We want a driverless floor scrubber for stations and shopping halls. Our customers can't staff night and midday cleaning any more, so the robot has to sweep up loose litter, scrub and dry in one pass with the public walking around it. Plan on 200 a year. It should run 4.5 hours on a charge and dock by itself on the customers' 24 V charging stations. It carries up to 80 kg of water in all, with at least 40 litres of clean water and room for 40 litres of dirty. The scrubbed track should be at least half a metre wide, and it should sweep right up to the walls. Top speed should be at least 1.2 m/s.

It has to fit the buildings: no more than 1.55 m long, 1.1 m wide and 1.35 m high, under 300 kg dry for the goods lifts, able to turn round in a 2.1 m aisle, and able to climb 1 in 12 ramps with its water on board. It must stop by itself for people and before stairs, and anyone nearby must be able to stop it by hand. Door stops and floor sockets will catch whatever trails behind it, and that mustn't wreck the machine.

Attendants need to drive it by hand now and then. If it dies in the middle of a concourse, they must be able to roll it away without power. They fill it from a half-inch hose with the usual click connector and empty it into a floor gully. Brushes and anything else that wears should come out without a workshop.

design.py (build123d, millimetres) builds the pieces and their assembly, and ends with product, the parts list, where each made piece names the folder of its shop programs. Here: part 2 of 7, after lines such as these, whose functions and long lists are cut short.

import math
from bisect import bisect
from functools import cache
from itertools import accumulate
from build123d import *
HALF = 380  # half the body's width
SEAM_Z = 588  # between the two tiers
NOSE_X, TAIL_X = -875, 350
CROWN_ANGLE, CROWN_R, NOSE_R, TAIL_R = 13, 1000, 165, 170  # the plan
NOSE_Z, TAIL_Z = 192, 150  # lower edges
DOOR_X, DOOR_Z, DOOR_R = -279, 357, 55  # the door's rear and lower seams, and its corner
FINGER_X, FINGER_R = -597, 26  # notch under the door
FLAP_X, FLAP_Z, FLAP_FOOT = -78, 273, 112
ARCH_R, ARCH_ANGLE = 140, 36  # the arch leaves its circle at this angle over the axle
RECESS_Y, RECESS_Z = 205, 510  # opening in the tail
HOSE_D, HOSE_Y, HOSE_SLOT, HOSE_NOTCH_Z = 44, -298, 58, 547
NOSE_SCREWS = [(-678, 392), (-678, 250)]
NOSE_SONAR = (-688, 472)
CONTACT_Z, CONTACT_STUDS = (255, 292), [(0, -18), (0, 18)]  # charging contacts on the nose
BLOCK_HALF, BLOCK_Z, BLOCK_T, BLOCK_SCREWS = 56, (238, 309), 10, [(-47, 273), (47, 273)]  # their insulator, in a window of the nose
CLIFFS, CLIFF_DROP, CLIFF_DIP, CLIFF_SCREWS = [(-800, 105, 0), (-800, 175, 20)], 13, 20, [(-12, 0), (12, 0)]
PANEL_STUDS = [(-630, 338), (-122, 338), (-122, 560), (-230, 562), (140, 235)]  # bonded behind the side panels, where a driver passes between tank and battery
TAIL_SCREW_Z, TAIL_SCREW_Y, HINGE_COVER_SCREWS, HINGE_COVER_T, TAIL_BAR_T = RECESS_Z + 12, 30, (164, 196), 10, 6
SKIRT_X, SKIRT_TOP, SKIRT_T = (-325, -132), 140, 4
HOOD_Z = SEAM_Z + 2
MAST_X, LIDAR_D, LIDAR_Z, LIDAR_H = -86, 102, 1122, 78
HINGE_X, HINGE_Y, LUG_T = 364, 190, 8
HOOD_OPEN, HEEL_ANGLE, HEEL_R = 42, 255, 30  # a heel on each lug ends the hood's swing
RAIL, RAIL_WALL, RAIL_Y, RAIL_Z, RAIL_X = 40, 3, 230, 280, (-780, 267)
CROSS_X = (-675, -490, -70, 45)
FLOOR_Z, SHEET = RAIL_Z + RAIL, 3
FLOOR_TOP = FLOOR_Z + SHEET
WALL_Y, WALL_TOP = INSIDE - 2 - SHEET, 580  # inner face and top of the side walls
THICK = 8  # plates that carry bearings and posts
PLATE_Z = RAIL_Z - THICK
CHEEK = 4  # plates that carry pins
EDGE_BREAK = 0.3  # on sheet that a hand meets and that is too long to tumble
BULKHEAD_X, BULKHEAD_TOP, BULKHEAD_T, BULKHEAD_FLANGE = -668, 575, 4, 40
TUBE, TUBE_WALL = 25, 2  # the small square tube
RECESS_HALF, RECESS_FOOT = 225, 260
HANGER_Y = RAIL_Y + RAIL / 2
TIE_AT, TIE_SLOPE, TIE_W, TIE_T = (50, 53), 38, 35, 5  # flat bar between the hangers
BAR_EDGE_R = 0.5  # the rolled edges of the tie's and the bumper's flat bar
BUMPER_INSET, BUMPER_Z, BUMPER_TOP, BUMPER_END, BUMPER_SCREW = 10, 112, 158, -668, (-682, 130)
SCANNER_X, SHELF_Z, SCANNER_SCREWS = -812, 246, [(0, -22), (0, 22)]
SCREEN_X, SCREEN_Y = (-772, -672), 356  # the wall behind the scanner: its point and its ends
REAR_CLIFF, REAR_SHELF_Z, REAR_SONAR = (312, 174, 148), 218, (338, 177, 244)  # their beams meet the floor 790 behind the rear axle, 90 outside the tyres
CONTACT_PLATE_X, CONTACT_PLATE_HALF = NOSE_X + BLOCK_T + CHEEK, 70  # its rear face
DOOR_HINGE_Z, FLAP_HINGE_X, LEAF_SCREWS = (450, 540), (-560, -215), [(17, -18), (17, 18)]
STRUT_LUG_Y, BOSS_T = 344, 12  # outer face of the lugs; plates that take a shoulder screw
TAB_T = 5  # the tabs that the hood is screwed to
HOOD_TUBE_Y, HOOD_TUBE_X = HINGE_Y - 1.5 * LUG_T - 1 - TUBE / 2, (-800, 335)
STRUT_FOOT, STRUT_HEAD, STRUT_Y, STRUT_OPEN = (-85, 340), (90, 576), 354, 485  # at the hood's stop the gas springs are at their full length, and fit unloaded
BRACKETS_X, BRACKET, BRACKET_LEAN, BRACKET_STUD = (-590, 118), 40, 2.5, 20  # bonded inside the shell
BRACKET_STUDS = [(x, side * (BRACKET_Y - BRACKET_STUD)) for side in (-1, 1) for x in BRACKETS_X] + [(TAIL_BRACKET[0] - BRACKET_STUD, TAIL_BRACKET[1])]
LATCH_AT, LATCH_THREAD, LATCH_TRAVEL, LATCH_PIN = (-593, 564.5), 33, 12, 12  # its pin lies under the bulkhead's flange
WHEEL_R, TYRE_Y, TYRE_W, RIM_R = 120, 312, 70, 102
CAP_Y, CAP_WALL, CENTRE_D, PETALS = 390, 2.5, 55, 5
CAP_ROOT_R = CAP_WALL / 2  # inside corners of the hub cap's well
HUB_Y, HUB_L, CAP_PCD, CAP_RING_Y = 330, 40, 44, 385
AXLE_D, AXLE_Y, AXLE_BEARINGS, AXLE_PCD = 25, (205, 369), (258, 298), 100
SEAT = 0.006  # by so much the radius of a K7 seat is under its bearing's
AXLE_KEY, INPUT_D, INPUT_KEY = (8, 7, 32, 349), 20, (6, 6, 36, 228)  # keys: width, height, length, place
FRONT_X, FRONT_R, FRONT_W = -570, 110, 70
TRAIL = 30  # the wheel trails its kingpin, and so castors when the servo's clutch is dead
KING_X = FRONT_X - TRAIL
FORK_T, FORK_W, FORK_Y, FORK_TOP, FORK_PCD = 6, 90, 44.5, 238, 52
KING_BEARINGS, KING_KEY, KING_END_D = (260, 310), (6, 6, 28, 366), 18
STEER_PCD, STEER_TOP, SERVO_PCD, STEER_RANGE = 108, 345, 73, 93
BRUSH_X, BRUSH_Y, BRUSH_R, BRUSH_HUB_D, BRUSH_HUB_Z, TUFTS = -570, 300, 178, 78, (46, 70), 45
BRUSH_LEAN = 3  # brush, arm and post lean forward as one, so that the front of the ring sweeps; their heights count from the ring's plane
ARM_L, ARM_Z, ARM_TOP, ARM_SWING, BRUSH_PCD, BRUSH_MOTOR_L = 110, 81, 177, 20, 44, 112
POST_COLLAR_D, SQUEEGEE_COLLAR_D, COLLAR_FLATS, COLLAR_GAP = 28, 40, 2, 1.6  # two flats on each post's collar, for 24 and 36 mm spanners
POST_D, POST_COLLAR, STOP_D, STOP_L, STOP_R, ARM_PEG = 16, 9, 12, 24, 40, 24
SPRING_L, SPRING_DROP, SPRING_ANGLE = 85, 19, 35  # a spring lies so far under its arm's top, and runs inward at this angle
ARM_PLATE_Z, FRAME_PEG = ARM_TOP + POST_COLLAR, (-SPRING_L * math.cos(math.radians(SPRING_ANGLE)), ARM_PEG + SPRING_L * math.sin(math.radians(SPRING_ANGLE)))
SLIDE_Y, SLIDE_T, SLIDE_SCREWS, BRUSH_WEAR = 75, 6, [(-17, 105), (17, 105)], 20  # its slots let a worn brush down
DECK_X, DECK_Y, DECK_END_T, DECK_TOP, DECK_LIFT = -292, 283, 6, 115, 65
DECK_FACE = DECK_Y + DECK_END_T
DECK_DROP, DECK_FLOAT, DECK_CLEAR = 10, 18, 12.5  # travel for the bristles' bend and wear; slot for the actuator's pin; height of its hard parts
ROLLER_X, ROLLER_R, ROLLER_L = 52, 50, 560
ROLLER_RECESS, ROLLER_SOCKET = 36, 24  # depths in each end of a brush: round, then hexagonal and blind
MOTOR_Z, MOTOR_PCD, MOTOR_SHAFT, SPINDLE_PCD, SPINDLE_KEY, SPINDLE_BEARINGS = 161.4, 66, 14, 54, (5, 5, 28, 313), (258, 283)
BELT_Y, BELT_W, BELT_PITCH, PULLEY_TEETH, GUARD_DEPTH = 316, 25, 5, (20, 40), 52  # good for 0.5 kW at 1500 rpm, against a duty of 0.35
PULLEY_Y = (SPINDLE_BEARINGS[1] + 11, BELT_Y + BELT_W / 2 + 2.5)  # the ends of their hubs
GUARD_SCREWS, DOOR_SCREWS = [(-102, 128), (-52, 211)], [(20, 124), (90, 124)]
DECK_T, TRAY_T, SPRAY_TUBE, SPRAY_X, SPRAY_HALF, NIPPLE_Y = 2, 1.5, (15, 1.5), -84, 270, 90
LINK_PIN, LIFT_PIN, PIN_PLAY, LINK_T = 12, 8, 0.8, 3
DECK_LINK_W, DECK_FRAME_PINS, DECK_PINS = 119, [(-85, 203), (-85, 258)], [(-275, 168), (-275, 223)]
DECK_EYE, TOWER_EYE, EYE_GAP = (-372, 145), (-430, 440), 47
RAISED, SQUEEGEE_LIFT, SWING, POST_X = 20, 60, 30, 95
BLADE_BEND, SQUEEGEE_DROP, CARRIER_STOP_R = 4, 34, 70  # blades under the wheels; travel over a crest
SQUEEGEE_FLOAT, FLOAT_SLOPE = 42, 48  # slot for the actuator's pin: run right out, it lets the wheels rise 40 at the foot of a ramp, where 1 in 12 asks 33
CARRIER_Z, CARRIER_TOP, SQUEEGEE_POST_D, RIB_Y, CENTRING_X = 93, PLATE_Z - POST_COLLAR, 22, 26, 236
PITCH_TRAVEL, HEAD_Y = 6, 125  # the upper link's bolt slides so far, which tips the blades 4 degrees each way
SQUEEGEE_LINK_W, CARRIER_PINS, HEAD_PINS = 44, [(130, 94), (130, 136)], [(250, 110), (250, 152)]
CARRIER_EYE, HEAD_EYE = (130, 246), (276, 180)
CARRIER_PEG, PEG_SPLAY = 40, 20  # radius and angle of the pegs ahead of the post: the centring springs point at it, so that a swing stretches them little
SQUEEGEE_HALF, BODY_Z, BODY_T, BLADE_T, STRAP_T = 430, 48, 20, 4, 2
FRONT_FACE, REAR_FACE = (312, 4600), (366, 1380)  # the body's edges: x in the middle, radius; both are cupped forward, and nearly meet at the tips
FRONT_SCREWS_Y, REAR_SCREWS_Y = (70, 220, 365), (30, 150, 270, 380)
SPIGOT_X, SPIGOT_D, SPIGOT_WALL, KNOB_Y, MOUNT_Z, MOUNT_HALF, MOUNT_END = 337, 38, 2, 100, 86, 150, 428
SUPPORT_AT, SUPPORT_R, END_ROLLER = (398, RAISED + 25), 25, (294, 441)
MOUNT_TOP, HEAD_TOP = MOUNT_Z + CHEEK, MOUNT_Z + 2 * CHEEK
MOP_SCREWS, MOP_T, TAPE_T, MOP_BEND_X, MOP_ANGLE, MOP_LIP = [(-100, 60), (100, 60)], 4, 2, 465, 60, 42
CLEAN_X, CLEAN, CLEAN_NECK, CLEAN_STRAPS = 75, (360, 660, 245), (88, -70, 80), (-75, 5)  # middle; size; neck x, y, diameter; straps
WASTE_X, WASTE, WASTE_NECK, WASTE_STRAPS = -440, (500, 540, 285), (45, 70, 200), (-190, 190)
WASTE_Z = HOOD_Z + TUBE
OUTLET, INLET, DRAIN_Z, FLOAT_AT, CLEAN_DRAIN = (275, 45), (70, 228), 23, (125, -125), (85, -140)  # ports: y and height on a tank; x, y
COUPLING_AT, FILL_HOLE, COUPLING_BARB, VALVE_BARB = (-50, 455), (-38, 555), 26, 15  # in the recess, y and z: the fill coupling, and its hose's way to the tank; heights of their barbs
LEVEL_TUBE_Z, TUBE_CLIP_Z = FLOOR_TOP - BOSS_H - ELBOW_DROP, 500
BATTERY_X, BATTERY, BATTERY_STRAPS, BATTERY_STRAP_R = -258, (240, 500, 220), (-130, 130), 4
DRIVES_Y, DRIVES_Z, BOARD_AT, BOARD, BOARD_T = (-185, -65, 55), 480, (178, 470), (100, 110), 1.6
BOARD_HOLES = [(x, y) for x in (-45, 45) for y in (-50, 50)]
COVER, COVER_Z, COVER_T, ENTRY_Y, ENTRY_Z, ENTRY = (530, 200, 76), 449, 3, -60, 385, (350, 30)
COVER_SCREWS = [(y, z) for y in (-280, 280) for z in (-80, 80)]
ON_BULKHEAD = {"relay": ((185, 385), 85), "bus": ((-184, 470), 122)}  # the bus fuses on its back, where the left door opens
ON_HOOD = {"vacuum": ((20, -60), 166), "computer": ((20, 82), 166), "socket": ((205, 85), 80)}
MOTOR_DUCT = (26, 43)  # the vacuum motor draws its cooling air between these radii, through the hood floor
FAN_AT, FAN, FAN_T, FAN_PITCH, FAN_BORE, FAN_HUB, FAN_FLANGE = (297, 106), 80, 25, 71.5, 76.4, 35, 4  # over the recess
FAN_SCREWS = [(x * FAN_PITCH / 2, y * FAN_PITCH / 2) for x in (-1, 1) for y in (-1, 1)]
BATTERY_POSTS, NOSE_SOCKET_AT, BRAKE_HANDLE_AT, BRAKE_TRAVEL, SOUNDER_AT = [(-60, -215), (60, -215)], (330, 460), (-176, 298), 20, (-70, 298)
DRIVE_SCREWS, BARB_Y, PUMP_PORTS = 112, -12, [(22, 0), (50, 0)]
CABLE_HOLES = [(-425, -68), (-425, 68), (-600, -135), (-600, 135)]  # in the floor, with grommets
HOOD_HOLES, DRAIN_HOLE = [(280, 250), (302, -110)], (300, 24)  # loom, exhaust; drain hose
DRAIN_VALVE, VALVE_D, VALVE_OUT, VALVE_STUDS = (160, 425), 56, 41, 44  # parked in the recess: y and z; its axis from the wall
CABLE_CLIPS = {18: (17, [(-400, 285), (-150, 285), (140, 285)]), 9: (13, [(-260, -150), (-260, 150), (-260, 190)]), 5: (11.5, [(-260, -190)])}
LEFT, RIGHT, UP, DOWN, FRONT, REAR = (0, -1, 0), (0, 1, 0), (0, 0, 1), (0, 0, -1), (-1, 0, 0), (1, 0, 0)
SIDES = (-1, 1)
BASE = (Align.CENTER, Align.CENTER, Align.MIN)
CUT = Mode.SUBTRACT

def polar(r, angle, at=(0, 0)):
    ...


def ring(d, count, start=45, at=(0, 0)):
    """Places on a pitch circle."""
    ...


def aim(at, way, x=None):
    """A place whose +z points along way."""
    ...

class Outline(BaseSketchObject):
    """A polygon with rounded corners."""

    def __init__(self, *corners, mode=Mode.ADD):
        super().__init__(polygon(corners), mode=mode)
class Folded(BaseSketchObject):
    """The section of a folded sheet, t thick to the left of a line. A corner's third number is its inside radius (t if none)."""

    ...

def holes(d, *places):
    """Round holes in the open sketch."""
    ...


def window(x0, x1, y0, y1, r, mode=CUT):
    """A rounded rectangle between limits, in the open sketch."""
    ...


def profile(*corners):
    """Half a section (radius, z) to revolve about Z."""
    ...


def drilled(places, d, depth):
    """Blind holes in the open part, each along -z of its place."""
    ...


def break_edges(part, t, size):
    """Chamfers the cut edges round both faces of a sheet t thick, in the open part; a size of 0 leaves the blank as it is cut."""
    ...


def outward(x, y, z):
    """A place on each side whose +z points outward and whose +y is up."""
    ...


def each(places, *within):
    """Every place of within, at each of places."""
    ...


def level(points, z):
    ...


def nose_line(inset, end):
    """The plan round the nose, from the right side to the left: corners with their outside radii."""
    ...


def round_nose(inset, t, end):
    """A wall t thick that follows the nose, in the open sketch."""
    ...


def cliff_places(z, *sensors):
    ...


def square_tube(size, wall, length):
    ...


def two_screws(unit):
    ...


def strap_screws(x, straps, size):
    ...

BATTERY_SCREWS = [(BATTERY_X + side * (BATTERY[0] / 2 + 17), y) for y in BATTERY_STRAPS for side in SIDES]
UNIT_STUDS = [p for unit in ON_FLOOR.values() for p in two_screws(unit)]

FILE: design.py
STRAP_STUDS = BATTERY_SCREWS + strap_screws(CLEAN_X, CLEAN_STRAPS, CLEAN[1])
CLIP_STUDS = [(x, y - math.copysign(reach, y)) for reach, places in CABLE_CLIPS.values() for x, y in places]


def make_floor():
    with BuildPart() as floor:
        with BuildSketch():
            half = [(CONTACT_PLATE_X, CONTACT_PLATE_HALF), (-835, 110), (-835, 225, 20), (-790, 325, 20), (-700, WALL_Y), (160, WALL_Y), (RAIL_X[1], 330)]
            Outline(*half, *((x, -y, *r) for x, y, *r in half[::-1]))
            holes(92, (KING_X, 0))
            window(-432, -378, -21, 21, 8)  # the deck's actuator
            window(-350, -170, -110, 110, 30)
            window(70, 245, -180, 180, 30)
            holes(46, *CABLE_HOLES)
            holes(14, *((SCANNER_X + x, y) for x, y in SCANNER_SCREWS))
            holes(4.5, *each(cliff_places(0, *CLIFFS), *level(CLIFF_SCREWS, 0)))
            holes(5, *UNIT_STUDS, *CLIP_STUDS)
            holes(6, *STRAP_STUDS)
        extrude(amount=SHEET)
    return floor.part


def hinge_places(y=HALF):
    """Door and flap hinges of the left side, then of the right; the fixed leaf lies toward +x."""
    at = lambda side: [aim((DOOR_X, side * y, z), (0, side, 0), REAR) for z in DOOR_HINGE_Z] + [aim((x, side * y, FLAP_Z), (0, side, 0), UP) for x in FLAP_HINGE_X]
    return at(-1) + at(1)


def leaf_screws():
    return [(p.X, p.Z) for at in hinge_places()[:4] for screw in LEAF_SCREWS for p in [(at * Pos(*screw)).position]]


def make_side_wall():
    with BuildPart() as wall:
        with BuildSketch():
            Outline((-693, 232, 5), (0, 232), (0, 205), (160, 205, 5), (160, WALL_TOP, 5), (-693, WALL_TOP, 5))
            holes(2 * ARCH_R + 12, (0, WHEEL_R))
            window(-628, DOOR_X - 36, DOOR_Z + 26, WALL_TOP - 22, 20)
            window(-195, 95, 400, 535, 20)
            holes(30, NOSE_SONAR, STRUT_FOOT, (FINGER_X, DOOR_Z - 2))
            holes(7, *NOSE_SCREWS)
            holes(6.5, *PANEL_STUDS)
            holes(3, *leaf_screws())
        extrude(amount=SHEET)
    return wall.part


def on_bulkhead(y, z, out=0):
    """A place on the bulkhead's front face, with +x across and +y down."""
    return aim((BULKHEAD_X - out, y, z), FRONT, RIGHT)


def bulkhead_screws():
    drives = [(y, DRIVES_Z + side * DRIVE_SCREWS / 2) for y in DRIVES_Y for side in SIDES]
    return drives + two_screws(ON_BULKHEAD["relay"])


def behind_bulkhead(y, z, out=0):
    """A place on its rear face, with +x across and +y up."""
    return aim((BULKHEAD_X + BULKHEAD_T + out, y, z), REAR, RIGHT)


def make_bulkhead():
    with BuildPart() as bulkhead:
        with BuildSketch(Plane.XZ):
            Folded(BULKHEAD_T, (BULKHEAD_X + BULKHEAD_FLANGE, BULKHEAD_TOP), (BULKHEAD_X, BULKHEAD_TOP), (BULKHEAD_X, FLOOR_TOP))
        extrude(amount=WALL_Y, both=True)
        with BuildSketch(Plane.YZ.offset(BULKHEAD_X)):
            with Locations((ENTRY_Y, ENTRY_Z)):
                SlotOverall(*ENTRY)
            with Locations(*((side * NOSE_SOCKET_AT[0], NOSE_SOCKET_AT[1]) for side in SIDES)):
                Circle(8.1)
            with Locations(*bulkhead_screws(), *two_screws(ON_BULKHEAD["bus"]), *((y, COVER_Z + z) for y, z in COVER_SCREWS)):
                Circle(2)
            with Locations(*((BOARD_AT[0] + y, BOARD_AT[1] + z) for y, z in BOARD_HOLES)):
                Circle(1.5)
        extrude(amount=BULKHEAD_T, mode=CUT)
    return bulkhead.part


def make_recess_wall():
    with BuildPart() as wall:
        with BuildSketch(Plane.XY.offset(TAIL_Z)):
            Folded(SHEET, (TAIL_X - 10, RECESS_HALF), (RAIL_X[1], RECESS_HALF), (RAIL_X[1], -RECESS_HALF), (TAIL_X - 10, -RECESS_HALF))
        extrude(amount=WALL_TOP - TAIL_Z)
        with BuildSketch(Plane.XZ):  # the squeegee's lift passes under the back
            window(RAIL_X[1] - 20, RAIL_X[1] + 12, 0, RECESS_FOOT, 3, Mode.ADD)
        extrude(amount=HALF, both=True, mode=CUT)
        with BuildSketch(Plane.XZ):  # the suction hose passes here
            window(RAIL_X[1] + SHEET + TUBE, TAIL_X + 20, 370, 545, 15, Mode.ADD)
        extrude(amount=HALF, mode=CUT)
        studs = [(DRAIN_VALVE[0], DRAIN_VALVE[1] + side * VALVE_STUDS / 2) for side in SIDES] + [(CLEAN_DRAIN[1] - CABLE_CLIPS[18][0], TUBE_CLIP_Z)]
        for d, places in ((5, studs), (16.5, [BRAKE_HANDLE_AT, COUPLING_AT]), (22.5, [SOUNDER_AT]), (24, [(CLEAN_DRAIN[1], LEVEL_TUBE_Z)]), (40, [FILL_HOLE])):
            drilled([aim((RAIL_X[1] + SHEET, *p), REAR) for p in places], d, SHEET)
    return wall.part


def make_right_sensor_bracket():
    """Welded to a wing of the recess, clear of the hose's swing: a drop sensor hangs under it, and its lip carries a sonar."""
    (x, _, z), inner = REAR_SONAR, 150
    with BuildPart() as bracket:
        with BuildSketch(Plane.XZ.offset(-inner)):
            Folded(SHEET, (x - 50, REAR_SHELF_Z), (x, REAR_SHELF_Z), (x, z + 18))
        extrude(amount=inner - RECESS_HALF + SHEET)
        drilled(each(cliff_places(REAR_SHELF_Z, REAR_CLIFF)[1:], *level(CLIFF_SCREWS, SHEET)), 4.5, SHEET)
        drilled([aim(REAR_SONAR, REAR)], 14.5, SHEET)
    return bracket.part


def make_left_sensor_bracket():
    with BuildPart() as bracket:
        add(mirror(make_right_sensor_bracket(), Plane.XZ, mode=Mode.PRIVATE))
    return bracket.part


def make_hanger():
    with BuildPart() as hanger:
        with BuildSketch():
            Outline((-95, FLOOR_Z), (-62, 52, 30), (72, 30, 10), (95, FLOOR_Z))
            holes(72, (0, WHEEL_R))
            holes(9, *ring(AXLE_PCD, 4, at=(0, WHEEL_R)))
            window(-45, 45, 200, 255, 20)
        extrude(amount=THICK)
    return hanger.part


TIE = aim((TIE_AT[0], 0, TIE_AT[1]), (polar(1, 90 - TIE_SLOPE)[0], 0, polar(1, 90 - TIE_SLOPE)[1]), RIGHT)  # its upper face; +y runs uphill
TIE_SCREWS = [(-30, 0), (30, 0)]


def make_axle_tie():
    with BuildPart() as tie:
        with BuildSketch(Plane.YZ):
            RectangleRounded(TIE_W, TIE_T, BAR_EDGE_R, align=(Align.CENTER, Align.MAX))
        extrude(amount=HANGER_Y, both=True)
        drilled(level(TIE_SCREWS, 0), 5, TIE_T)
    return tie.part


def make_earthing_flap():
    """Conductive rubber that trails on the floor between the wheels."""
    with BuildPart() as flap:
        with BuildSketch():
            window(-60, 60, 14, -TIE_AT[1] / math.sin(math.radians(TIE_SLOPE)) + 0.5, 5, Mode.ADD)
            holes(5.5, *TIE_SCREWS)
        extrude(amount=SKIRT_T)
    return flap.part


def make_flap_strap():
    with BuildPart() as strap:
        with BuildSketch():
            RectangleRounded(110, 22, 4)
            holes(5.5, *TIE_SCREWS)
        extrude(amount=STRAP_T)
    return strap.part


def make_steering_plate():
    with BuildPart() as plate:
        with BuildSketch():
            window(CROSS_X[0] - 10 - KING_X, CROSS_X[1] + 10 - KING_X, -85, 85, 10, Mode.ADD)
            Circle(43.2, mode=CUT)
            holes(8, *ring(STEER_PCD, 4))
        extrude(amount=THICK)
    return plate.part


def make_post_plate():
    with BuildPart() as plate:
        with BuildSketch():
            window(-130, 34, -62, 62, 10, Mode.ADD)
            holes(20.5, (0, 0))
            holes(STOP_D + 0.2, (-CARRIER_STOP_R, 0))
            holes(6, *(polar(CARRIER_PEG + SPRING_L, 180 + side * PEG_SPLAY) for side in SIDES))
        extrude(amount=THICK)
    return plate.part


def make_post_rib():
    """Carries the post's moment from its plate into the last cross tube."""
    tube = CROSS_X[-1] + RAIL / 2
    return cheek([(tube, RAIL_Z), (POST_X + 32, RAIL_Z), (POST_X + 32, RAIL_Z + 10, 4), (tube + 16, FLOOR_Z - 4, 4), (tube, FLOOR_Z - 4)])


def make_centring_plate():
    """Ties the rails' ends; its slanted edges draw the squeegee's head in as it rises, and so keep the body off the tyres."""
    with BuildPart() as plate:
        with BuildSketch():
            half = [(RAIL_Y + 12, RAIL_Z), (RAIL_Y + 12, RAIL_Z - 20, 8), (140, 178, 10), (116, 178, 10), (67, 232, 20), (55, RAIL_Z - 22, 10)]
            Outline(*half, *((-y, *rest) for y, *rest in half[::-1]))
        extrude(amount=CHEEK)
    return plate.part


def make_stop_pin():
    with BuildPart() as pin:
        Cylinder(STOP_D / 2, STOP_L, align=BASE)
    return pin.part


def float_slot(top, end, length):
    """The two ends of a slot in line with an actuator, in which its pin is free once the tool stands on the floor."""
    return end, tuple(e + (e - t) * length / math.dist(top, end) for t, e in zip(top, end))


def cheek(outline, link_pins=(), lift_pin=None, slot=None):
    """A plate that carries pins, drawn in the robot's x and z."""
    with BuildPart() as plate:
        with BuildSketch():
            Outline(*outline)
            if link_pins:
                holes(LINK_PIN + 0.3, *link_pins)
            if lift_pin:
                holes(LIFT_PIN + 0.3, lift_pin)
            if slot:  # the pin lies at its ends as it would in a hole
                middle, way = (Vector(slot[0]) + Vector(slot[1])) / 2, Vector(slot[1]) - Vector(slot[0])
                with Locations(middle):
                    SlotOverall(way.length + LIFT_PIN + 0.1, LIFT_PIN + 0.4, rotation=math.degrees(math.atan2(way.Y, way.X)), mode=CUT)
        extrude(amount=CHEEK)
    return plate.part


def make_frame_cheek():
    return cheek([(-105, RAIL_Z), (-105, 184, 15), (-62, 184, 15), (-50, RAIL_Z)], DECK_FRAME_PINS)


def make_tower_cheek():
    return cheek([(-470, FLOOR_TOP), (-386, FLOOR_TOP), (-412, 456, 12), (-448, 456, 12)], lift_pin=TOWER_EYE)


def make_bumper_bar():
    with BuildPart() as bar:
        with BuildSketch(Plane.XY.offset(BUMPER_Z)):
            round_nose(BUMPER_INSET, SHEET, BUMPER_END)
        extrude(amount=BUMPER_TOP - BUMPER_Z)
        fillet([edge for edge in bar.edges() if edge.center().X < BUMPER_END - 0.1 and abs(edge.tangent_at().Z) < 0.1], BAR_EDGE_R)
        drilled(outward(BUMPER_SCREW[0] + 4, HALF, BUMPER_SCREW[1]), 5.5, 20)
    return bar.part


def make_bumper_plate():
    with BuildPart() as plate:
        with BuildSketch():
            Outline(*nose_line(BUMPER_INSET + SHEET, BUMPER_END))
            holes(2 * (FRONT_R + TRAIL), (KING_X, 0))  # the wheel swings right round when the robot is pushed backward
        extrude(amount=SHEET)
    return plate.part


def make_scanner_screen():
    """The black wall in the slot: it lies just behind the scanner's fan, and keeps the spray of wheel and brushes off its window."""
    with BuildPart() as screen:
        with BuildSketch(Plane.XY.offset(BUMPER_TOP)):
            Folded(STRAP_T, (SCREEN_X[1], SCREEN_Y), (SCREEN_X[0], 0), (SCREEN_X[1], -SCREEN_Y))
        extrude(amount=NOSE_Z + 2 - BUMPER_TOP)
    return screen.part


def make_bumper_hanger():
    return cheek([(-775, BUMPER_TOP), (-730, BUMPER_TOP), (-700, FLOOR_Z - 6), (-775, FLOOR_Z - 6)])


def make_scanner_shelf():
    """Two horns back the contact plate; between them it is cut away from the live nuts."""
    y = RAIL_Y - RAIL / 2 - CHEEK
    with BuildPart() as shelf:
        with BuildSketch():
            half = [(-735, y), (-775, y), (CONTACT_PLATE_X, CONTACT_PLATE_HALF), (CONTACT_PLATE_X, 44), (-836, 44, 6)]
            Outline(*half, *((a, -b, *r) for a, b, *r in half[::-1]))
            holes(4.5, *((SCANNER_X + a, b) for a, b in SCANNER_SCREWS))
        extrude(amount=CHEEK)
    return shelf.part


def make_contact_plate():
    """Takes the dock's push from the contacts' block into floor and shelf."""
    with BuildPart() as plate:
        with BuildSketch():
            window(-CONTACT_PLATE_HALF, CONTACT_PLATE_HALF, SHELF_Z, FLOOR_TOP, 2, Mode.ADD)
            window(-38, 38, 0, BLOCK_Z[1] - 4, 4)
            holes(5, *BLOCK_SCREWS)
        extrude(amount=CHEEK)
    return plate.part


def make_contact_block():
    with BuildPart() as insulator:
        with BuildSketch():
            window(-BLOCK_HALF, BLOCK_HALF, *BLOCK_Z, 6, Mode.ADD)
            holes(5.5, *BLOCK_SCREWS)
            holes(6.5, *((y, z) for z in CONTACT_Z for _, y in CONTACT_STUDS))
        extrude(amount=BLOCK_T)
    return insulator.part


def make_frame_lug():
    with BuildPart() as lug:
        with BuildSketch():
            back = RAIL_X[1] + SHEET
            Outline((back, 515), (TAIL_X - 10, 515), (TAIL_X - 10, 536), (HINGE_X - 2, 536, 4), (HINGE_X - 2, 562), (HINGE_X + 13, 578, 10), (HINGE_X + 13, SEAM_Z + 13, 12), (HINGE_X - 13, SEAM_Z + 13, 12), (HINGE_X - 13, WALL_TOP), (back, WALL_TOP))
            holes(LINK_PIN + 0.3, (HINGE_X, SEAM_Z))
        extrude(amount=LUG_T)
    return lug.part


def make_hinge_post():
    """Stands in a corner of the recess, and carries the gas springs' push from the hinge down to rail and floor."""
    return square_tube(TUBE, TUBE_WALL, WALL_TOP - RECESS_FOOT - 2)


def make_tail_bar():
    """Joins the hinge lugs, and backs the side panels' ends."""
    with BuildPart() as bar:
        with BuildSketch():
            window(-RECESS_Y - 5, RECESS_Y + 5, RECESS_Z + 2, RECESS_Z + 26, 3, Mode.ADD)
            holes(5, *((side * y, TAIL_SCREW_Z) for side in SIDES for y in (TAIL_SCREW_Y, *HINGE_COVER_SCREWS)))
        extrude(amount=TAIL_BAR_T)
    return bar.part


def make_battery_stop():
    return cheek([(BATTERY_X - 40, FLOOR_TOP), (BATTERY_X + 40, FLOOR_TOP), (BATTERY_X + 30, FLOOR_TOP + 30, 6), (BATTERY_X - 30, FLOOR_TOP + 30, 6)])


def at_hinge(r, angle):
    return polar(r, angle, (HINGE_X, SEAM_Z))


def make_hood_stop():
    """Welded beside a frame lug; the hood lug's heel lands on its slanted edge."""
    with BuildPart() as stop:
        with BuildSketch():
            slant = HEEL_ANGLE - HOOD_OPEN - 0.1
            Outline(at_hinge(22.5, slant), at_hinge(HEEL_R + 2, slant), (330, 560), (312, 560), (312, SEAM_Z - 2), (344, SEAM_Z - 2))
        extrude(amount=LUG_T)
    return stop.part


def strut_lug(low, high):
    with BuildPart() as lug:
        with BuildSketch():
            Outline((-20, low), (20, low), (13, high, 10), (-13, high, 10))
            Circle(3, mode=CUT)
        extrude(amount=BOSS_T)
    return lug.part


def make_strut_foot():
    return strut_lug(FLOOR_TOP - STRUT_FOOT[1], 13)


# ---------------------------------------------------------------- hood frame
def make_strut_lug():
    """Hangs under the hood floor, at an outrigger's end."""
    return strut_lug(STRUT_HEAD[1] - SEAM_Z, 13)


def make_hood_floor(edge=EDGE_BREAK):
    """Shut over the battery's posts and the fuses, so that no drip from the waste tank reaches them."""
    inset, t = 5, HOOD_Z - SEAM_Z
    with BuildPart() as floor:
        with BuildSketch():
            Outline((TAIL_X - inset, HALF - inset, TAIL_R), *nose_line(inset, 0)[1:-1], (TAIL_X - inset, inset - HALF, TAIL_R))
            window(114, 256, -130, 45, 30)  # the clean tank's cap and float valve
            window(-80, -15, 175, 245, 20)  # its level switch
            window(-540, -290, 195, 330, 30)  # over the pump
            holes(64, (290, HOSE_Y + 4))
            holes(46, *HOOD_HOLES)
            holes(56, DRAIN_HOLE)
            with Locations(ON_HOOD["vacuum"][0]), PolarLocations(sum(MOTOR_DUCT) / 2, 16):
                SlotOverall(MOTOR_DUCT[1] - MOTOR_DUCT[0], 7, mode=CUT)
            for y in (10.5 * k for k in range(-3, 4)):  # the fan's grille
                with Locations((FAN_AT[0], FAN_AT[1] + y)):
                    SlotOverall(2 * math.sqrt((FAN_BORE / 2 - 3.5) ** 2 - y**2) + 7, 7, mode=CUT)
        extrude(amount=t)
        break_edges(floor, t, edge)
        drilled(level(BRACKET_STUDS, t), 6.5, t)
        drilled(level([(FAN_AT[0] + x, FAN_AT[1] + y) for x, y in FAN_SCREWS], t), 4.5, t)
        drilled(level([p for unit in ON_HOOD.values() for p in two_screws(unit)] + strap_screws(WASTE_X, WASTE_STRAPS, WASTE[1]), t), 5.5, t)
    return floor.part


def make_hood_tube():
    return square_tube(TUBE, TUBE_WALL, HOOD_TUBE_X[1] - HOOD_TUBE_X[0])


def make_hood_cross_tube():
    return square_tube(TUBE, TUBE_WALL, 2 * HOOD_TUBE_Y - TUBE)


def make_outrigger():
    return square_tube(TUBE, TUBE_WALL, STRUT_LUG_Y - HOOD_TUBE_Y - TUBE / 2)


def make_tank_stop():
    return square_tube(TUBE, TUBE_WALL, 70)


def make_shell_bracket():
    """Its leg is bonded inside the hood's shell; a stud in its foot passes through the hood floor."""
    with BuildPart() as bracket:
        with BuildSketch(Plane.XZ):
            Folded(STRAP_T, (-BRACKET_STUD - 9, 0), (0, 0), polar(BRACKET, 90 + BRACKET_LEAN))
        extrude(amount=BRACKET / 2, both=True)
        drilled([Pos(-BRACKET_STUD, 0, STRAP_T)], 5, STRAP_T)
    return bracket.part


def make_mast():
    return square_tube(RAIL, RAIL_WALL, LIDAR_Z - CHEEK - WASTE_Z)


def make_mast_plate():
    with BuildPart() as plate:
        with BuildSketch():
            Circle(LIDAR_D / 2 - 3)
            holes(5.5, *ring(72, 2, 90))
            holes(12, (0, 0), (34, 0))
        extrude(amount=CHEEK)
    return plate.part


def make_hood_lug():
    with BuildPart() as lug:
        with BuildSketch():
            heel = [at_hinge(13.5, HEEL_ANGLE), at_hinge(HEEL_R, HEEL_ANGLE), (*at_hinge(HEEL_R - 3, HEEL_ANGLE + 28), 6), (HINGE_X + 13, SEAM_Z - 10, 12)]
            Outline((270, HOOD_Z), (TAIL_X - 3, HOOD_Z), (TAIL_X + 1, SEAM_Z - 13, 9), *heel, (HINGE_X + 13, SEAM_Z + 6, 10), (TAIL_X + 6, HOOD_Z + 27, 8), (270, HOOD_Z + 27))
            holes(LINK_PIN + 0.3, (HINGE_X, SEAM_Z))
        extrude(amount=LUG_T)
    return lug.part


def make_hood_tab():
    with BuildPart() as tab:
        with BuildSketch():
            Outline((-20, -15.6), (20, -15.6), (12, 12, 6), (-12, 12, 6))
            Circle(2, mode=CUT)
        extrude(amount=-TAB_T)
    return tab.part


def make_latch_plate():
    """Hangs under the left hood tube, and carries the latch."""
    with BuildPart() as plate:
        with BuildSketch():
            top = SEAM_Z - LATCH_AT[1]
            Outline((-22, top), (-22, -22, 20), (22, -22, 20), (22, top))
            holes(20.5, (0, 0))
        extrude(amount=-THICK)
    return plate.part


# ---------------------------------------------------------------- rear wheels: z runs outward from the robot's middle
def keyseat(d, key):
    """A round-ended seat for a key (width, height, length, place), toward +x, in the open part."""
    w, h, length, z = key
    with BuildSketch(Plane((d / 2 - 0.6 * h, 0, z), UP, REAR), mode=Mode.PRIVATE) as seat:
        SlotOverall(length, w)
    extrude(seat.sketch, amount=h, mode=CUT)


def keyway_top(d, key):
    return round(d / 2 + 0.4 * key[1] + 0.4, 1)


def keyway(d, key):
    """A bore with its keyway toward +x, as a face."""
    with BuildSketch(mode=Mode.PRIVATE) as bore:
        Circle(d / 2)
        Rectangle(keyway_top(d, key), key[0], align=(Align.MIN, Align.CENTER))
    return bore.sketch


def key_place(d, key):
    return aim((d / 2 - 0.6 * key[1], 0, key[3]), REAR, UP)


def make_axle():
    (z0, z1), (a, b), r, small = AXLE_Y, AXLE_BEARINGS, AXLE_D / 2, INPUT_D / 2
    with BuildPart() as axle:
        revolve(profile((0, z0), (small - 1, z0), (small, z0 + 1), (small, a - 3), (r - 0.5, a - 3), (r, a - 2.5), (r, a + 15), (16, a + 15), (16, b), (r, b), (r, z1 - 1), (r - 1, z1), (0, z1)), Axis.Z)
        drilled([Pos(0, 0, z1)], 10, 24)
        keyseat(AXLE_D, AXLE_KEY)
        keyseat(INPUT_D, INPUT_KEY)
    return axle.part


def make_axle_housing():
    """Two 6205 seats, a DIN 472 groove and a seat for a 32 x 45 seal."""
    z0, flange, end = HANGER_Y + 1, HANGER_Y + THICK, HUB_Y - 5
    a, shoulder = AXLE_BEARINGS[0], AXLE_BEARINGS[1] + 15
    with BuildPart() as housing:
        outside = [(35.3, z0), (35.8, z0 + 0.5), (35.8, flange), (60, flange), (60, flange + 12), (36, flange + 12), (36, end - 1), (35, end)]
        inside = [(23, end), (22.5, end - 0.5), (22.5, shoulder), (26 - SEAT, shoulder), (26 - SEAT, a), (27.5, a), (27.5, a - 2.2), (26 - SEAT, a - 2.2), (26 - SEAT, z0 + 0.5), (26.5, z0)]
        revolve(profile(*outside, *inside), Axis.Z)
        drilled(level(ring(AXLE_PCD, 4), flange + 12), 9, 12)
    return housing.part


def rim_profile(stock=0):
    """The rim's section; stock is what the casting has on its turned faces."""
    z0, z1, hub = TYRE_Y + 2 - stock, TYRE_Y + TYRE_W - 2 + stock, HUB_Y + HUB_L + stock
    web = HUB_Y + 20
    return [(31, HUB_Y - stock), (33, web, 5), (RIM_R - 10, web, 5), (RIM_R - 8, z0), (RIM_R + stock, z0), (RIM_R + stock, z1), (RIM_R - 8, z1), (RIM_R - 10, web + 10, 5), (33, web + 10, 4), (32, hub)]


def make_rim():
    with BuildPart() as rim:
        revolve(profile((0, HUB_Y), *rim_profile(), (0, HUB_Y + HUB_L)), Axis.Z)
        extrude(keyway(AXLE_D, AXLE_KEY), amount=2 * HALF, mode=CUT)
        drilled([Pos(*p, HUB_Y + HUB_L) for p in ring(CAP_PCD, 3, 60)], 4, 12)
    return rim.part


def make_tyre():
    with BuildPart() as tyre:
        revolve(profile((RIM_R, TYRE_Y), (WHEEL_R, TYRE_Y, 7), (WHEEL_R, TYRE_Y + TYRE_W, 7), (RIM_R, TYRE_Y + TYRE_W)), Axis.Z)
    return tyre.part


def cap_form(inset):
    """The hub cap filled in from behind, inset from its face."""
    seat, foot, well = HUB_Y + HUB_L + CAP_WALL - inset, TYRE_Y + TYRE_W - 2, CENTRE_D / 2 + inset
    with BuildPart() as form:
        rim = RIM_R - 0.6 - inset
        revolve(profile((0, seat - 9), (well + 9, seat - 9), (well + 9, foot - 9), (rim + 0.5, foot - 9), (rim - 0.5, CAP_Y - inset, 4.5 - inset), (well + 0.3, CAP_Y - inset), (well, seat), (0, seat)), Axis.Z)
        with BuildSketch(Plane.XY.offset(CAP_Y - inset - 3)):
            with PolarLocations(0, PETALS):
                Outline((44 - inset, -11 - inset, 12 + inset), (92 + inset, -27 - inset, 3 + inset), (92 + inset, 27 + inset, 3 + inset), (44 - inset, 11 + inset, 12 + inset))
        extrude(amount=5, mode=CUT)
    return form.part


def make_hub_cap():
    seat = HUB_Y + HUB_L
    with BuildPart() as cap:
        add(cap_form(0))
        add(cap_form(CAP_WALL), mode=CUT)
        with Locations((0, 0, TYRE_Y + TYRE_W - 2)):  # it ends on the rim
            Cylinder(RIM_R + 9, 40, align=(Align.CENTER, Align.CENTER, Align.MAX), mode=CUT)
        well = CENTRE_D / 2
        behind = [(17, seat), (well + CAP_WALL, seat, CAP_ROOT_R + CAP_WALL), (well + CAP_WALL + 0.3, CAP_Y - CAP_WALL, CAP_ROOT_R), (well + 9, CAP_Y - CAP_WALL)]
        revolve(profile(*behind, (well + 9, CAP_Y), (well + 0.3, CAP_Y), (well, seat + CAP_WALL, CAP_ROOT_R), (17, seat + CAP_WALL)), Axis.Z)
        drilled(level(ring(CAP_PCD, 3, 60), seat + CAP_WALL), 4.5, CAP_WALL)
    return cap.part


def make_centre_cap():
    """A plug that stops on the wheel screw; a 51 x 2.5 O-ring grips the hub cap."""
    r, root, z0, groove = CENTRE_D / 2 - 0.15, CENTRE_D / 2 - 1.8, HUB_Y + HUB_L + 8.5, (CAP_RING_Y - 1.7, CAP_RING_Y + 1.7)
    with BuildPart() as cap:
        revolve(profile((0, z0), (r - 0.5, z0), (r, z0 + 0.5), (r, groove[0]), (root, groove[0]), (root, groove[1]), (r, groove[1]), (r, CAP_Y - 0.5), (r - 0.5, CAP_Y), (0, CAP_Y)), Axis.Z)
    return cap.part


# ---------------------------------------------------------------- steering: z is the height over the floor
def make_fork_top():
    with BuildPart() as top:
        with BuildSketch():
            RectangleRounded(FORK_W + 8, 2 * (FORK_Y + FORK_T + 4), 4)
            holes(20.3, (0, 0))
            holes(9, *ring(FORK_PCD, 4))
        extrude(amount=THICK)
    return top.part


def make_fork_leg():
    with BuildPart() as leg:
        with BuildSketch():
            x, top, foot = FORK_W / 2, FORK_TOP - THICK, FRONT_R - 26
            Outline((-x, top), (-x, 200), (TRAIL - 18, foot, 24), (TRAIL + 26, foot, 24), (x, top))
            holes(20, (TRAIL, FRONT_R))
        extrude(amount=FORK_T)
    return leg.part


def make_kingpin():
    """Seats for two 30205 and a 35 x 52 seal; M25 x 1.5 for a KM5 nut."""
    low, thread, top, r = KING_BEARINGS[0], STEER_TOP - 8, KING_KEY[3] + 19, KING_END_D / 2
    relief = KING_BEARINGS[1] + 14
    with BuildPart() as pin:
        foot = [(0, FORK_TOP - 5), (9.5, FORK_TOP - 5), (10, FORK_TOP - 4.5), (10, FORK_TOP), (35, FORK_TOP), (35, FORK_TOP + 10), (17.5, FORK_TOP + 10), (17.5, low - 1), (16.8, low)]
        revolve(profile(*foot, (12.5, low), (12.5, relief - 1.5), (11.3, relief - 1.5), (11.3, relief + 1.5), (12.5, relief + 1.5), (12.5, thread - 1), (11.5, thread), (r, thread), (r, top - 1), (r - 1, top), (0, top)), Axis.Z)
        drilled([Pos(*p, FORK_TOP + 10) for p in ring(FORK_PCD, 4)], 8, 10)
        keyseat(KING_END_D, KING_KEY)
    return pin.part


def make_steering_housing():
    z0, low, high = KING_BEARINGS[0] - 8, KING_BEARINGS[0] + 16.25, KING_BEARINGS[1]
    with BuildPart() as housing:
        outside = [(42, z0), (43, z0 + 1), (43, PLATE_Z - 10), (63, PLATE_Z - 10), (63, PLATE_Z), (43, PLATE_Z), (43, STEER_TOP - 1), (42, STEER_TOP)]
        inside = [(26.5, STEER_TOP), (26 - SEAT, STEER_TOP - 0.5), (26 - SEAT, high), (22.5, high), (22.5, low), (26 - SEAT, low), (26 - SEAT, z0 + 0.5), (26.5, z0)]
        revolve(profile(*outside, *inside), Axis.Z)
        drilled(level(ring(STEER_PCD, 4), PLATE_Z), 9, 10)
        drilled([Pos(*p, STEER_TOP) for p in ring(SERVO_PCD, 4, 0)], 5, 14)
    return housing.part

# ---------------------------------------------------------------- side brush arms
def swivel_post(d, foot, top, collar, thread, nut):
    """A journal for two bushes from foot to top, with a groove for a clip under it and a collar and a thread above; a spanner holds the collar against the nut."""
    (groove, _, t), r, clip, seat = CLIPS[d], d / 2 - 0.03, foot - 1.2, top + POST_COLLAR
    end = seat + THICK + nut + 3.6
    with BuildPart() as part:
        low = [(0, foot - 7), (r - 1, foot - 7), (r, foot - 6), (r, clip - t - 0.05), (groove / 2, clip - t - 0.05), (groove / 2, clip), (r, clip)]
        revolve(profile(*low, (r, top + COLLAR_GAP), (collar / 2, top + COLLAR_GAP), (collar / 2, seat), (thread / 2, seat), (thread / 2, end - 1), (thread / 2 - 1, end), (0, end)), Axis.Z)
        with Locations(*((side * (collar / 2 - COLLAR_FLATS + 5), 0, top) for side in SIDES)):
            Box(10, collar, POST_COLLAR, align=BASE, mode=CUT)
    return part.part


def make_post():
    return swivel_post(POST_D, ARM_Z, ARM_TOP, POST_COLLAR_D, 12, 14.4)


def brush_place(side):
    """The leaning frame of a side brush, whose front tips touch the floor."""
    return Pos(BRUSH_X, side * BRUSH_Y, BRUSH_R * math.sin(math.radians(BRUSH_LEAN))) * Rot(0, -BRUSH_LEAN, 0)


def make_brush_plate():
    """Round the left arm's post, clear of the motor's swing; turned over for the right one."""
    with BuildPart() as plate:
        with BuildSketch():
            Outline((30, -24, 6), (30, SLIDE_Y + SLIDE_T + 4, 3), (-80, SLIDE_Y + SLIDE_T + 4, 6), (-80, 68, 6), (-56, 30, 20), (-54, -24, 6))
            holes(12.5, (0, 0))
            holes(STOP_D + 0.2, polar(STOP_R, 180 - ARM_SWING / 2))
            holes(6, FRAME_PEG)
        extrude(amount=THICK)
    return plate.part


def make_brush_slide():
    """Hangs under the brush plate, and is screwed to the deck through its slots."""
    with BuildPart() as slide:
        with BuildSketch():
            Outline((-30, ARM_PLATE_Z), (-30, SLIDE_SCREWS[0][1] - 13, 6), (30, SLIDE_SCREWS[0][1] - 13, 6), (30, ARM_PLATE_Z))
            with Locations(*((x, z + BRUSH_WEAR / 2) for x, z in SLIDE_SCREWS)):
                SlotCenterToCenter(BRUSH_WEAR, 8.4, rotation=90, mode=CUT)
        extrude(amount=SLIDE_T)
    return slide.part


def make_brush_lug():
    """Welded to the front and the top of the deck housing."""
    wall, screws = DECK_X - 110, [(brush_place(1) * Pos(ARM_L + x, 0, z)).position for x, z in SLIDE_SCREWS]
    with BuildPart() as lug:
        with BuildSketch():
            Outline((wall - 96, 104, 8), (wall, 45), (wall, DECK_TOP), (wall + 17, DECK_TOP), (wall + 17, 138, 8), (wall - 96, 138, 8))
            holes(8, *((p.X, p.Z) for p in screws))
        extrude(amount=THICK)
    return lug.part


def stop_slot(r, swing):
    """An arc ahead of the post, 1 mm clear of the stop pin on each side, whose ends meet the pin; in the open sketch."""
    end = swing - math.degrees(0.95 / r)
    SlotArc(Edge.make_three_point_arc(*(polar(r, 180 + a) for a in (-end, 0, end))), STOP_D + 2, mode=Mode.ADD)


def make_brush_arm():
    with BuildPart() as arm:
        with BuildSketch(Plane.XZ):
            Folded(CHEEK, (-ARM_L - 32, ARM_Z), (30, ARM_Z), (30, ARM_TOP), (-56, ARM_TOP))
        extrude(amount=32, both=True)
        fillet(arm.edges().filter_by(Axis.Z).group_by(Axis.X)[0], 31)
        with Locations((0, 0, ARM_Z)):
            Hole(POST_D / 2 + 1)
        drilled([Pos(-ARM_L, 0, ARM_Z + CHEEK)], 24.3, CHEEK)
        drilled([Pos(*p, ARM_Z + CHEEK) for p in ring(BRUSH_PCD, 4, at=(-ARM_L, 0))], 4.5, CHEEK)
        drilled([Pos(0, side * ARM_PEG, ARM_TOP) for side in SIDES], 6, CHEEK)
        with BuildSketch(Plane.XY.offset(ARM_TOP)):
            stop_slot(STOP_R, ARM_SWING / 2)
        extrude(amount=-CHEEK, mode=CUT)
    return arm.part


# ---------------------------------------------------------------- scrub deck, behind the skirts: x from its middle
def make_deck_housing(edge=EDGE_BREAK):
    with BuildPart() as housing:
        with BuildSketch(Plane.XZ):
            Folded(DECK_T, (128, 22), (172, 22), (172, DECK_TOP), (-110, DECK_TOP), (-110, 30))
        extrude(amount=DECK_Y, both=True)
        break_edges(housing, DECK_T, edge)
        drilled([Pos(SPRAY_X, NIPPLE_Y, DECK_TOP)], 20, DECK_T)
    return housing.part


def make_deck_end():
    """Carries one roller's drive; the other roller comes out under its far half."""
    with BuildPart() as end:
        with BuildSketch():
            Outline((-110, 42), (-80, DECK_CLEAR), (-14, DECK_CLEAR), (0, 24), (0, 103, 8), (110, 103), (110, 136, 5), (-2, 136, 5), (-2, 221, 30), (-110, 221, 30))
            holes(44.3, (-ROLLER_X, ROLLER_R))
            holes(5, *ring(SPINDLE_PCD, 3, 90, (-ROLLER_X, ROLLER_R)))
            holes(4, *GUARD_SCREWS)
            holes(6, *DOOR_SCREWS)
            with Locations((-ROLLER_X, MOTOR_Z)):  # the motor slides to tighten the belt
                SlotCenterToCenter(4, 30.5, rotation=90, mode=CUT)
                with Locations(*ring(MOTOR_PCD, 4)):
                    SlotCenterToCenter(4, 5.5, rotation=90, mode=CUT)
        extrude(amount=DECK_END_T)
    return end.part


def make_spray_bar():
    """Its jets wet the front of the front roller, which carries the solution down to the floor."""
    with BuildPart() as bar:
        add(square_tube(*SPRAY_TUBE, 2 * SPRAY_HALF))
        drilled([aim((0, 7.5, SPRAY_HALF - NIPPLE_Y), RIGHT)], 6, 2)
        drilled([aim((0, -7.5, SPRAY_HALF + 50 * k), LEFT) for k in range(-5, 6)], 2, 2)
    return bar.part


def make_spray_cap():
    """Welded all round over each end of the bar."""
    with BuildPart() as cap:
        with BuildSketch():
            RectangleRounded(SPRAY_TUBE[0] - 1, SPRAY_TUBE[0] - 1, 2)
        extrude(amount=DECK_T)
    return cap.part


def make_nipple():
    """A barb for 10 mm hose, welded all round to the spray bar."""
    with BuildPart() as nipple:
        revolve(profile((3, 0), (6, 0), (6, 8), (5.2, 8), (5.2, 28), (4.5, 32), (3, 32)), Axis.Z)
    return nipple.part


def make_deck_cheek():
    return cheek([(-305, DECK_TOP), (-240, DECK_TOP), (-258, 241, 14), (-292, 241, 14)], DECK_PINS)


def make_deck_lug():
    return cheek([(-384, DECK_TOP), (-340, DECK_TOP), (-360, 158, 10), (-384, 158, 10)], slot=float_slot(TOWER_EYE, DECK_EYE, DECK_FLOAT))


def link(length, width):
    """A channel whose four eyes take flanged bushes."""
    with BuildPart() as part:
        with BuildSketch(Plane.YZ.offset(-13)):
            Folded(LINK_T, (-width / 2, 13), (-width / 2, -19.5), (width / 2, -19.5), (width / 2, 13))
        extrude(amount=length + 26)
        with BuildSketch(Plane.XZ):
            with Locations((length / 2, 0)):
                SlotCenterToCenter(length, 26)
            window(24, length - 24, -30, 0, 1, Mode.ADD)
            holes(LINK_PIN + 2, (0, 0), (length, 0))
        extrude(amount=width, both=True, mode=Mode.INTERSECT)
    return part.part


def make_deck_link():
    return link(math.dist(DECK_PINS[0], DECK_FRAME_PINS[0]), DECK_LINK_W)


def make_spindle():
    """From 24 mm hexagon bar, whose end drives the brush and stops it, 1 mm off the socket's floor; a land for a seal and seats for two 6202."""
    land, seat, top = ROLLER_L / 2 - ROLLER_RECESS + 1, SPINDLE_BEARINGS[0], PULLEY_Y[1] - 0.5
    with BuildPart() as spindle:
        with BuildSketch(Plane.XY.offset(land)):
            RegularPolygon(12, 6, major_radius=False)
        extrude(amount=-ROLLER_SOCKET)
        revolve(profile((0, land), (10, land), (10, seat - 1), (9.4, seat), (7.5, seat), (7.5, top - 0.5), (7, top), (0, top)), Axis.Z)
        drilled([Pos(0, 0, top)], 6, 12)
        keyseat(15, SPINDLE_KEY)
    return spindle.part


def make_spindle_housing():
    """Seats for two 6202; the inner one also takes a 20 x 35 seal."""
    z0, shoulder, face = SPINDLE_BEARINGS[0] - 8, SPINDLE_BEARINGS[0] + 11, DECK_FACE
    with BuildPart() as housing:
        outside = [(21.5, z0), (22, z0 + 0.5), (22, face), (33, face), (33, face + 5)]
        inside = [(17.8, face + 5), (17.5 - SEAT, face + 4.7), (17.5 - SEAT, face - 6), (15, face - 6), (15, shoulder), (17.5 - SEAT, shoulder), (17.5 - SEAT, z0 + 0.3), (17.8, z0)]
        revolve(profile(*outside, *inside), Axis.Z)
        drilled(level(ring(SPINDLE_PCD, 3, 90), face + 5), 5.5, 5)
    return housing.part


def guard_form(inset):
    """The belt guard filled solid, inset from its face; one degree of draft."""
    with BuildPart() as form:
        with BuildSketch():
            half = 43.5 - inset
            left, right, low, high = -ROLLER_X - half, -ROLLER_X + half, DECK_CLEAR + inset, MOTOR_Z + half
            Outline((left, low, half - 6), (right, low, half - 6), (right, high, half - 2), (left, high, half - 2))
        extrude(amount=GUARD_DEPTH - inset, taper=1)
        fillet(form.edges().group_by(Axis.Z)[-1], 4 - inset)
    return form.part


def make_belt_guard():
    with BuildPart() as guard:
        add(guard_form(0))
        with BuildSketch():
            with Locations(*GUARD_SCREWS):
                Circle(8.5)
            holes(4.5, *GUARD_SCREWS)
        extrude(amount=3)
        add(guard_form(CAP_WALL), mode=CUT)
    return guard.part


def make_idler_door():
    with BuildPart() as door:
        with BuildSketch():
            Outline((3, 22, 10), (110, 22, 35), (110, 136, 10), (3, 136, 10))
            holes(6.4, (ROLLER_X, ROLLER_R), *DOOR_SCREWS)
        extrude(amount=SHEET)
    return door.part


def make_idler_stub():
    end, face = ROLLER_L / 2, DECK_FACE
    with BuildPart() as stub:
        revolve(profile((3, end - 11), (7, end - 11), (7.5, end - 10.5), (7.5, end), (9.4, end), (10, end + 1), (10, face), (3, face)), Axis.Z)
    return stub.part


def make_idler_hub():
    """A blind cup, 0.09 tight on a 6202 and on the seal that shuts it; the brush keeps its shoulder against the bearing."""
    end, mouth = ROLLER_L / 2, DECK_FACE - 1
    with BuildPart() as hub:
        outside = [(0, end - ROLLER_RECESS), (23.5, end - ROLLER_RECESS), (25, end - ROLLER_RECESS + 3), (25, mouth)]
        revolve(profile(*outside, (17.8, mouth), (17.455, mouth - 0.3), (17.455, end - 11), (14, end - 11), (14, end - 16), (0, end - 16)), Axis.Z)
    return hub.part


def make_tray(edge=EDGE_BREAK):
    with BuildPart() as tray:
        with BuildSketch(Plane.XZ):
            Folded(TRAY_T, (112, 56), (112, 24), (168, 24), (168, 100))
        extrude(amount=DECK_Y + 0.5, both=True)
        drilled([Pos(122, 20 * k, 24 + TRAY_T) for k in range(-13, 14)], 4, TRAY_T)  # the water drains ahead of the shelf
        break_edges(tray, TRAY_T, edge)
    return tray.part


def make_tray_end():
    """Hangs past the shelf, so that the tray must be lifted before it slides."""
    with BuildPart() as end:
        with BuildSketch():
            Outline((112, 20, 2), (168, 20, 2), (168, 104, 4), (128, 104, 4), (112, 60))
            with Locations((148, 88)):
                SlotOverall(30, 16, mode=CUT)
        extrude(amount=TRAY_T)
    return end.part


# ---------------------------------------------------------------- squeegee
def make_squeegee_post():
    """Bears the drives' full push on the blades, 230 N m, at 220 MPa."""
    return swivel_post(SQUEEGEE_POST_D, CARRIER_Z, CARRIER_TOP, SQUEEGEE_COLLAR_D, 20, 24)


def make_carrier_cheek():
    return cheek([(74, CARRIER_TOP - CHEEK), (74, 85, 8), (112, 78, 8), (147, 78, 14), (147, CARRIER_TOP - CHEEK)], CARRIER_PINS, CARRIER_EYE)


def make_carrier_top():
    with BuildPart() as plate:
        with BuildSketch():
            window(-100, 21, -56, 56, 8, Mode.ADD)
            Circle(CARRIER_STOP_R + 16, mode=Mode.INTERSECT)
            holes(SQUEEGEE_POST_D + 3, (0, 0))
            holes(6, *(polar(CARRIER_PEG, 180 + side * PEG_SPLAY) for side in SIDES))
        extrude(amount=CHEEK)
        with BuildSketch():
            stop_slot(CARRIER_STOP_R, SWING)
        extrude(amount=CHEEK, mode=CUT)
    return plate.part


def make_carrier_foot():
    with BuildPart() as plate:
        with BuildSketch():
            Rectangle(42, EYE_GAP)
            holes(SQUEEGEE_POST_D + 3, (0, 0))
        extrude(amount=CHEEK)
    return plate.part


def make_squeegee_link():
    return link(math.dist(CARRIER_PINS[0], HEAD_PINS[0]), SQUEEGEE_LINK_W)


def make_head_cheek():
    outline = [(234, HEAD_TOP, 12), (300, HEAD_TOP), (316, 138, 12), (316, 160, 12), (286, 194, 12), (262, 194, 12), (234, 166, 12)]
    with BuildPart() as plate:
        add(cheek(outline, HEAD_PINS[:1], slot=(HEAD_EYE, polar(SQUEEGEE_FLOAT, -FLOAT_SLOPE, HEAD_EYE))))
        with BuildSketch():
            with Locations(HEAD_PINS[1]):
                SlotCenterToCenter(PITCH_TRAVEL, 8.2)
        extrude(amount=CHEEK, mode=CUT)
    return plate.part


def make_head_plate():
    """Its slots are open to the rear: a squeegee that snags slides out together with the knobs, and loosened knobs free it for service."""
    end = SPIGOT_X + 18
    with BuildPart() as plate:
        with BuildSketch():
            Outline((268, -36, 6), (312, -HEAD_Y, 10), (end, -HEAD_Y, 6), (end, HEAD_Y, 6), (312, HEAD_Y, 10), (268, 36, 6))
            for y, width in ((-KNOB_Y, 9), (0, SPIGOT_D + 4), (KNOB_Y, 9)):
                with Locations((SPIGOT_X + 20, y)):
                    SlotCenterToCenter(40, width, mode=CUT)
        extrude(amount=CHEEK)
    return plate.part


def make_mount_plate():
    """Stays with the squeegee's body, and carries its wheels and the mop."""
    with BuildPart() as plate:
        with BuildSketch(Plane.XZ):
            Folded(CHEEK, (MOUNT_END, 48), (MOUNT_END, MOUNT_TOP), (302, MOUNT_TOP))
        extrude(amount=MOUNT_HALF, both=True)
        fillet(plate.edges().filter_by(Axis.Z).group_by(Axis.X)[0], 12)
        drilled([Pos(SPIGOT_X, side * KNOB_Y, MOUNT_TOP) for side in SIDES], 9, CHEEK)
        drilled([Pos(SPIGOT_X, 0, MOUNT_TOP)], SPIGOT_D + 4, CHEEK)
        drilled([aim((MOUNT_END, y, z), REAR) for y, z in MOP_SCREWS], 5.5, CHEEK)
    return plate.part


def make_wheel_cheek():
    x, z = SUPPORT_AT
    with BuildPart() as plate:
        with BuildSketch():
            Outline((x - 20, MOUNT_Z), (x - 13, z - 13, 11), (x + 13, z - 13, 11), (x + 20, MOUNT_Z))
            holes(6, SUPPORT_AT)
        extrude(amount=BOSS_T)
    return plate.part


def on_edge(face, y, out=0, z=BODY_Z + BODY_T / 2):
    """A place on the front or the rear edge of the squeegee's body; +z points away from the body."""
    (x, r), way = face, 1 if face == REAR_FACE else -1
    turn = math.degrees(math.asin(y / r))
    return aim((*polar(r + way * out, turn, (x - r, 0)), z), (*polar(way, turn), 0), UP)


def blade_screws(face, out=0):
    return [on_edge(face, side * y, out) for side in SIDES for y in (REAR_SCREWS_Y if face == REAR_FACE else FRONT_SCREWS_Y)]


def edge_arc(face, out=0):
    return [tuple(on_edge(face, y, out).position)[:2] for y in (-SQUEEGEE_HALF, 0, SQUEEGEE_HALF)]


def between_arcs(a, b):
    """The face between two arcs, in the open sketch."""
    make_face([Edge.make_three_point_arc(*a), Edge.make_line(a[2], b[2]), Edge.make_three_point_arc(*b[::-1]), Edge.make_line(b[0], a[0])])


def make_squeegee_body():
    top = BODY_Z + BODY_T
    with BuildPart() as body:
        with BuildSketch(Plane.XY.offset(BODY_Z)):
            between_arcs(edge_arc(FRONT_FACE), edge_arc(REAR_FACE))
            tip = [on_edge(face, SQUEEGEE_HALF).position.X for face in (FRONT_FACE, REAR_FACE)]
            for side in SIDES:  # bosses for the end rollers
                Outline(*((x, side * y) for x, y in zip(tip + tip[::-1], [SQUEEGEE_HALF] * 2 + [END_ROLLER[1]] * 2)))
                with Locations((END_ROLLER[0], side * END_ROLLER[1])):
                    Circle(9)
            holes(SPIGOT_D, (SPIGOT_X, 0))
            holes(8, *((SPIGOT_X, side * KNOB_Y) for side in SIDES))
        extrude(amount=BODY_T)
        drilled([Pos(END_ROLLER[0], side * END_ROLLER[1], top) for side in SIDES], 6, 14)
        drilled(blade_screws(FRONT_FACE, 1) + blade_screws(REAR_FACE, 1), 5, 13)
    return body.part
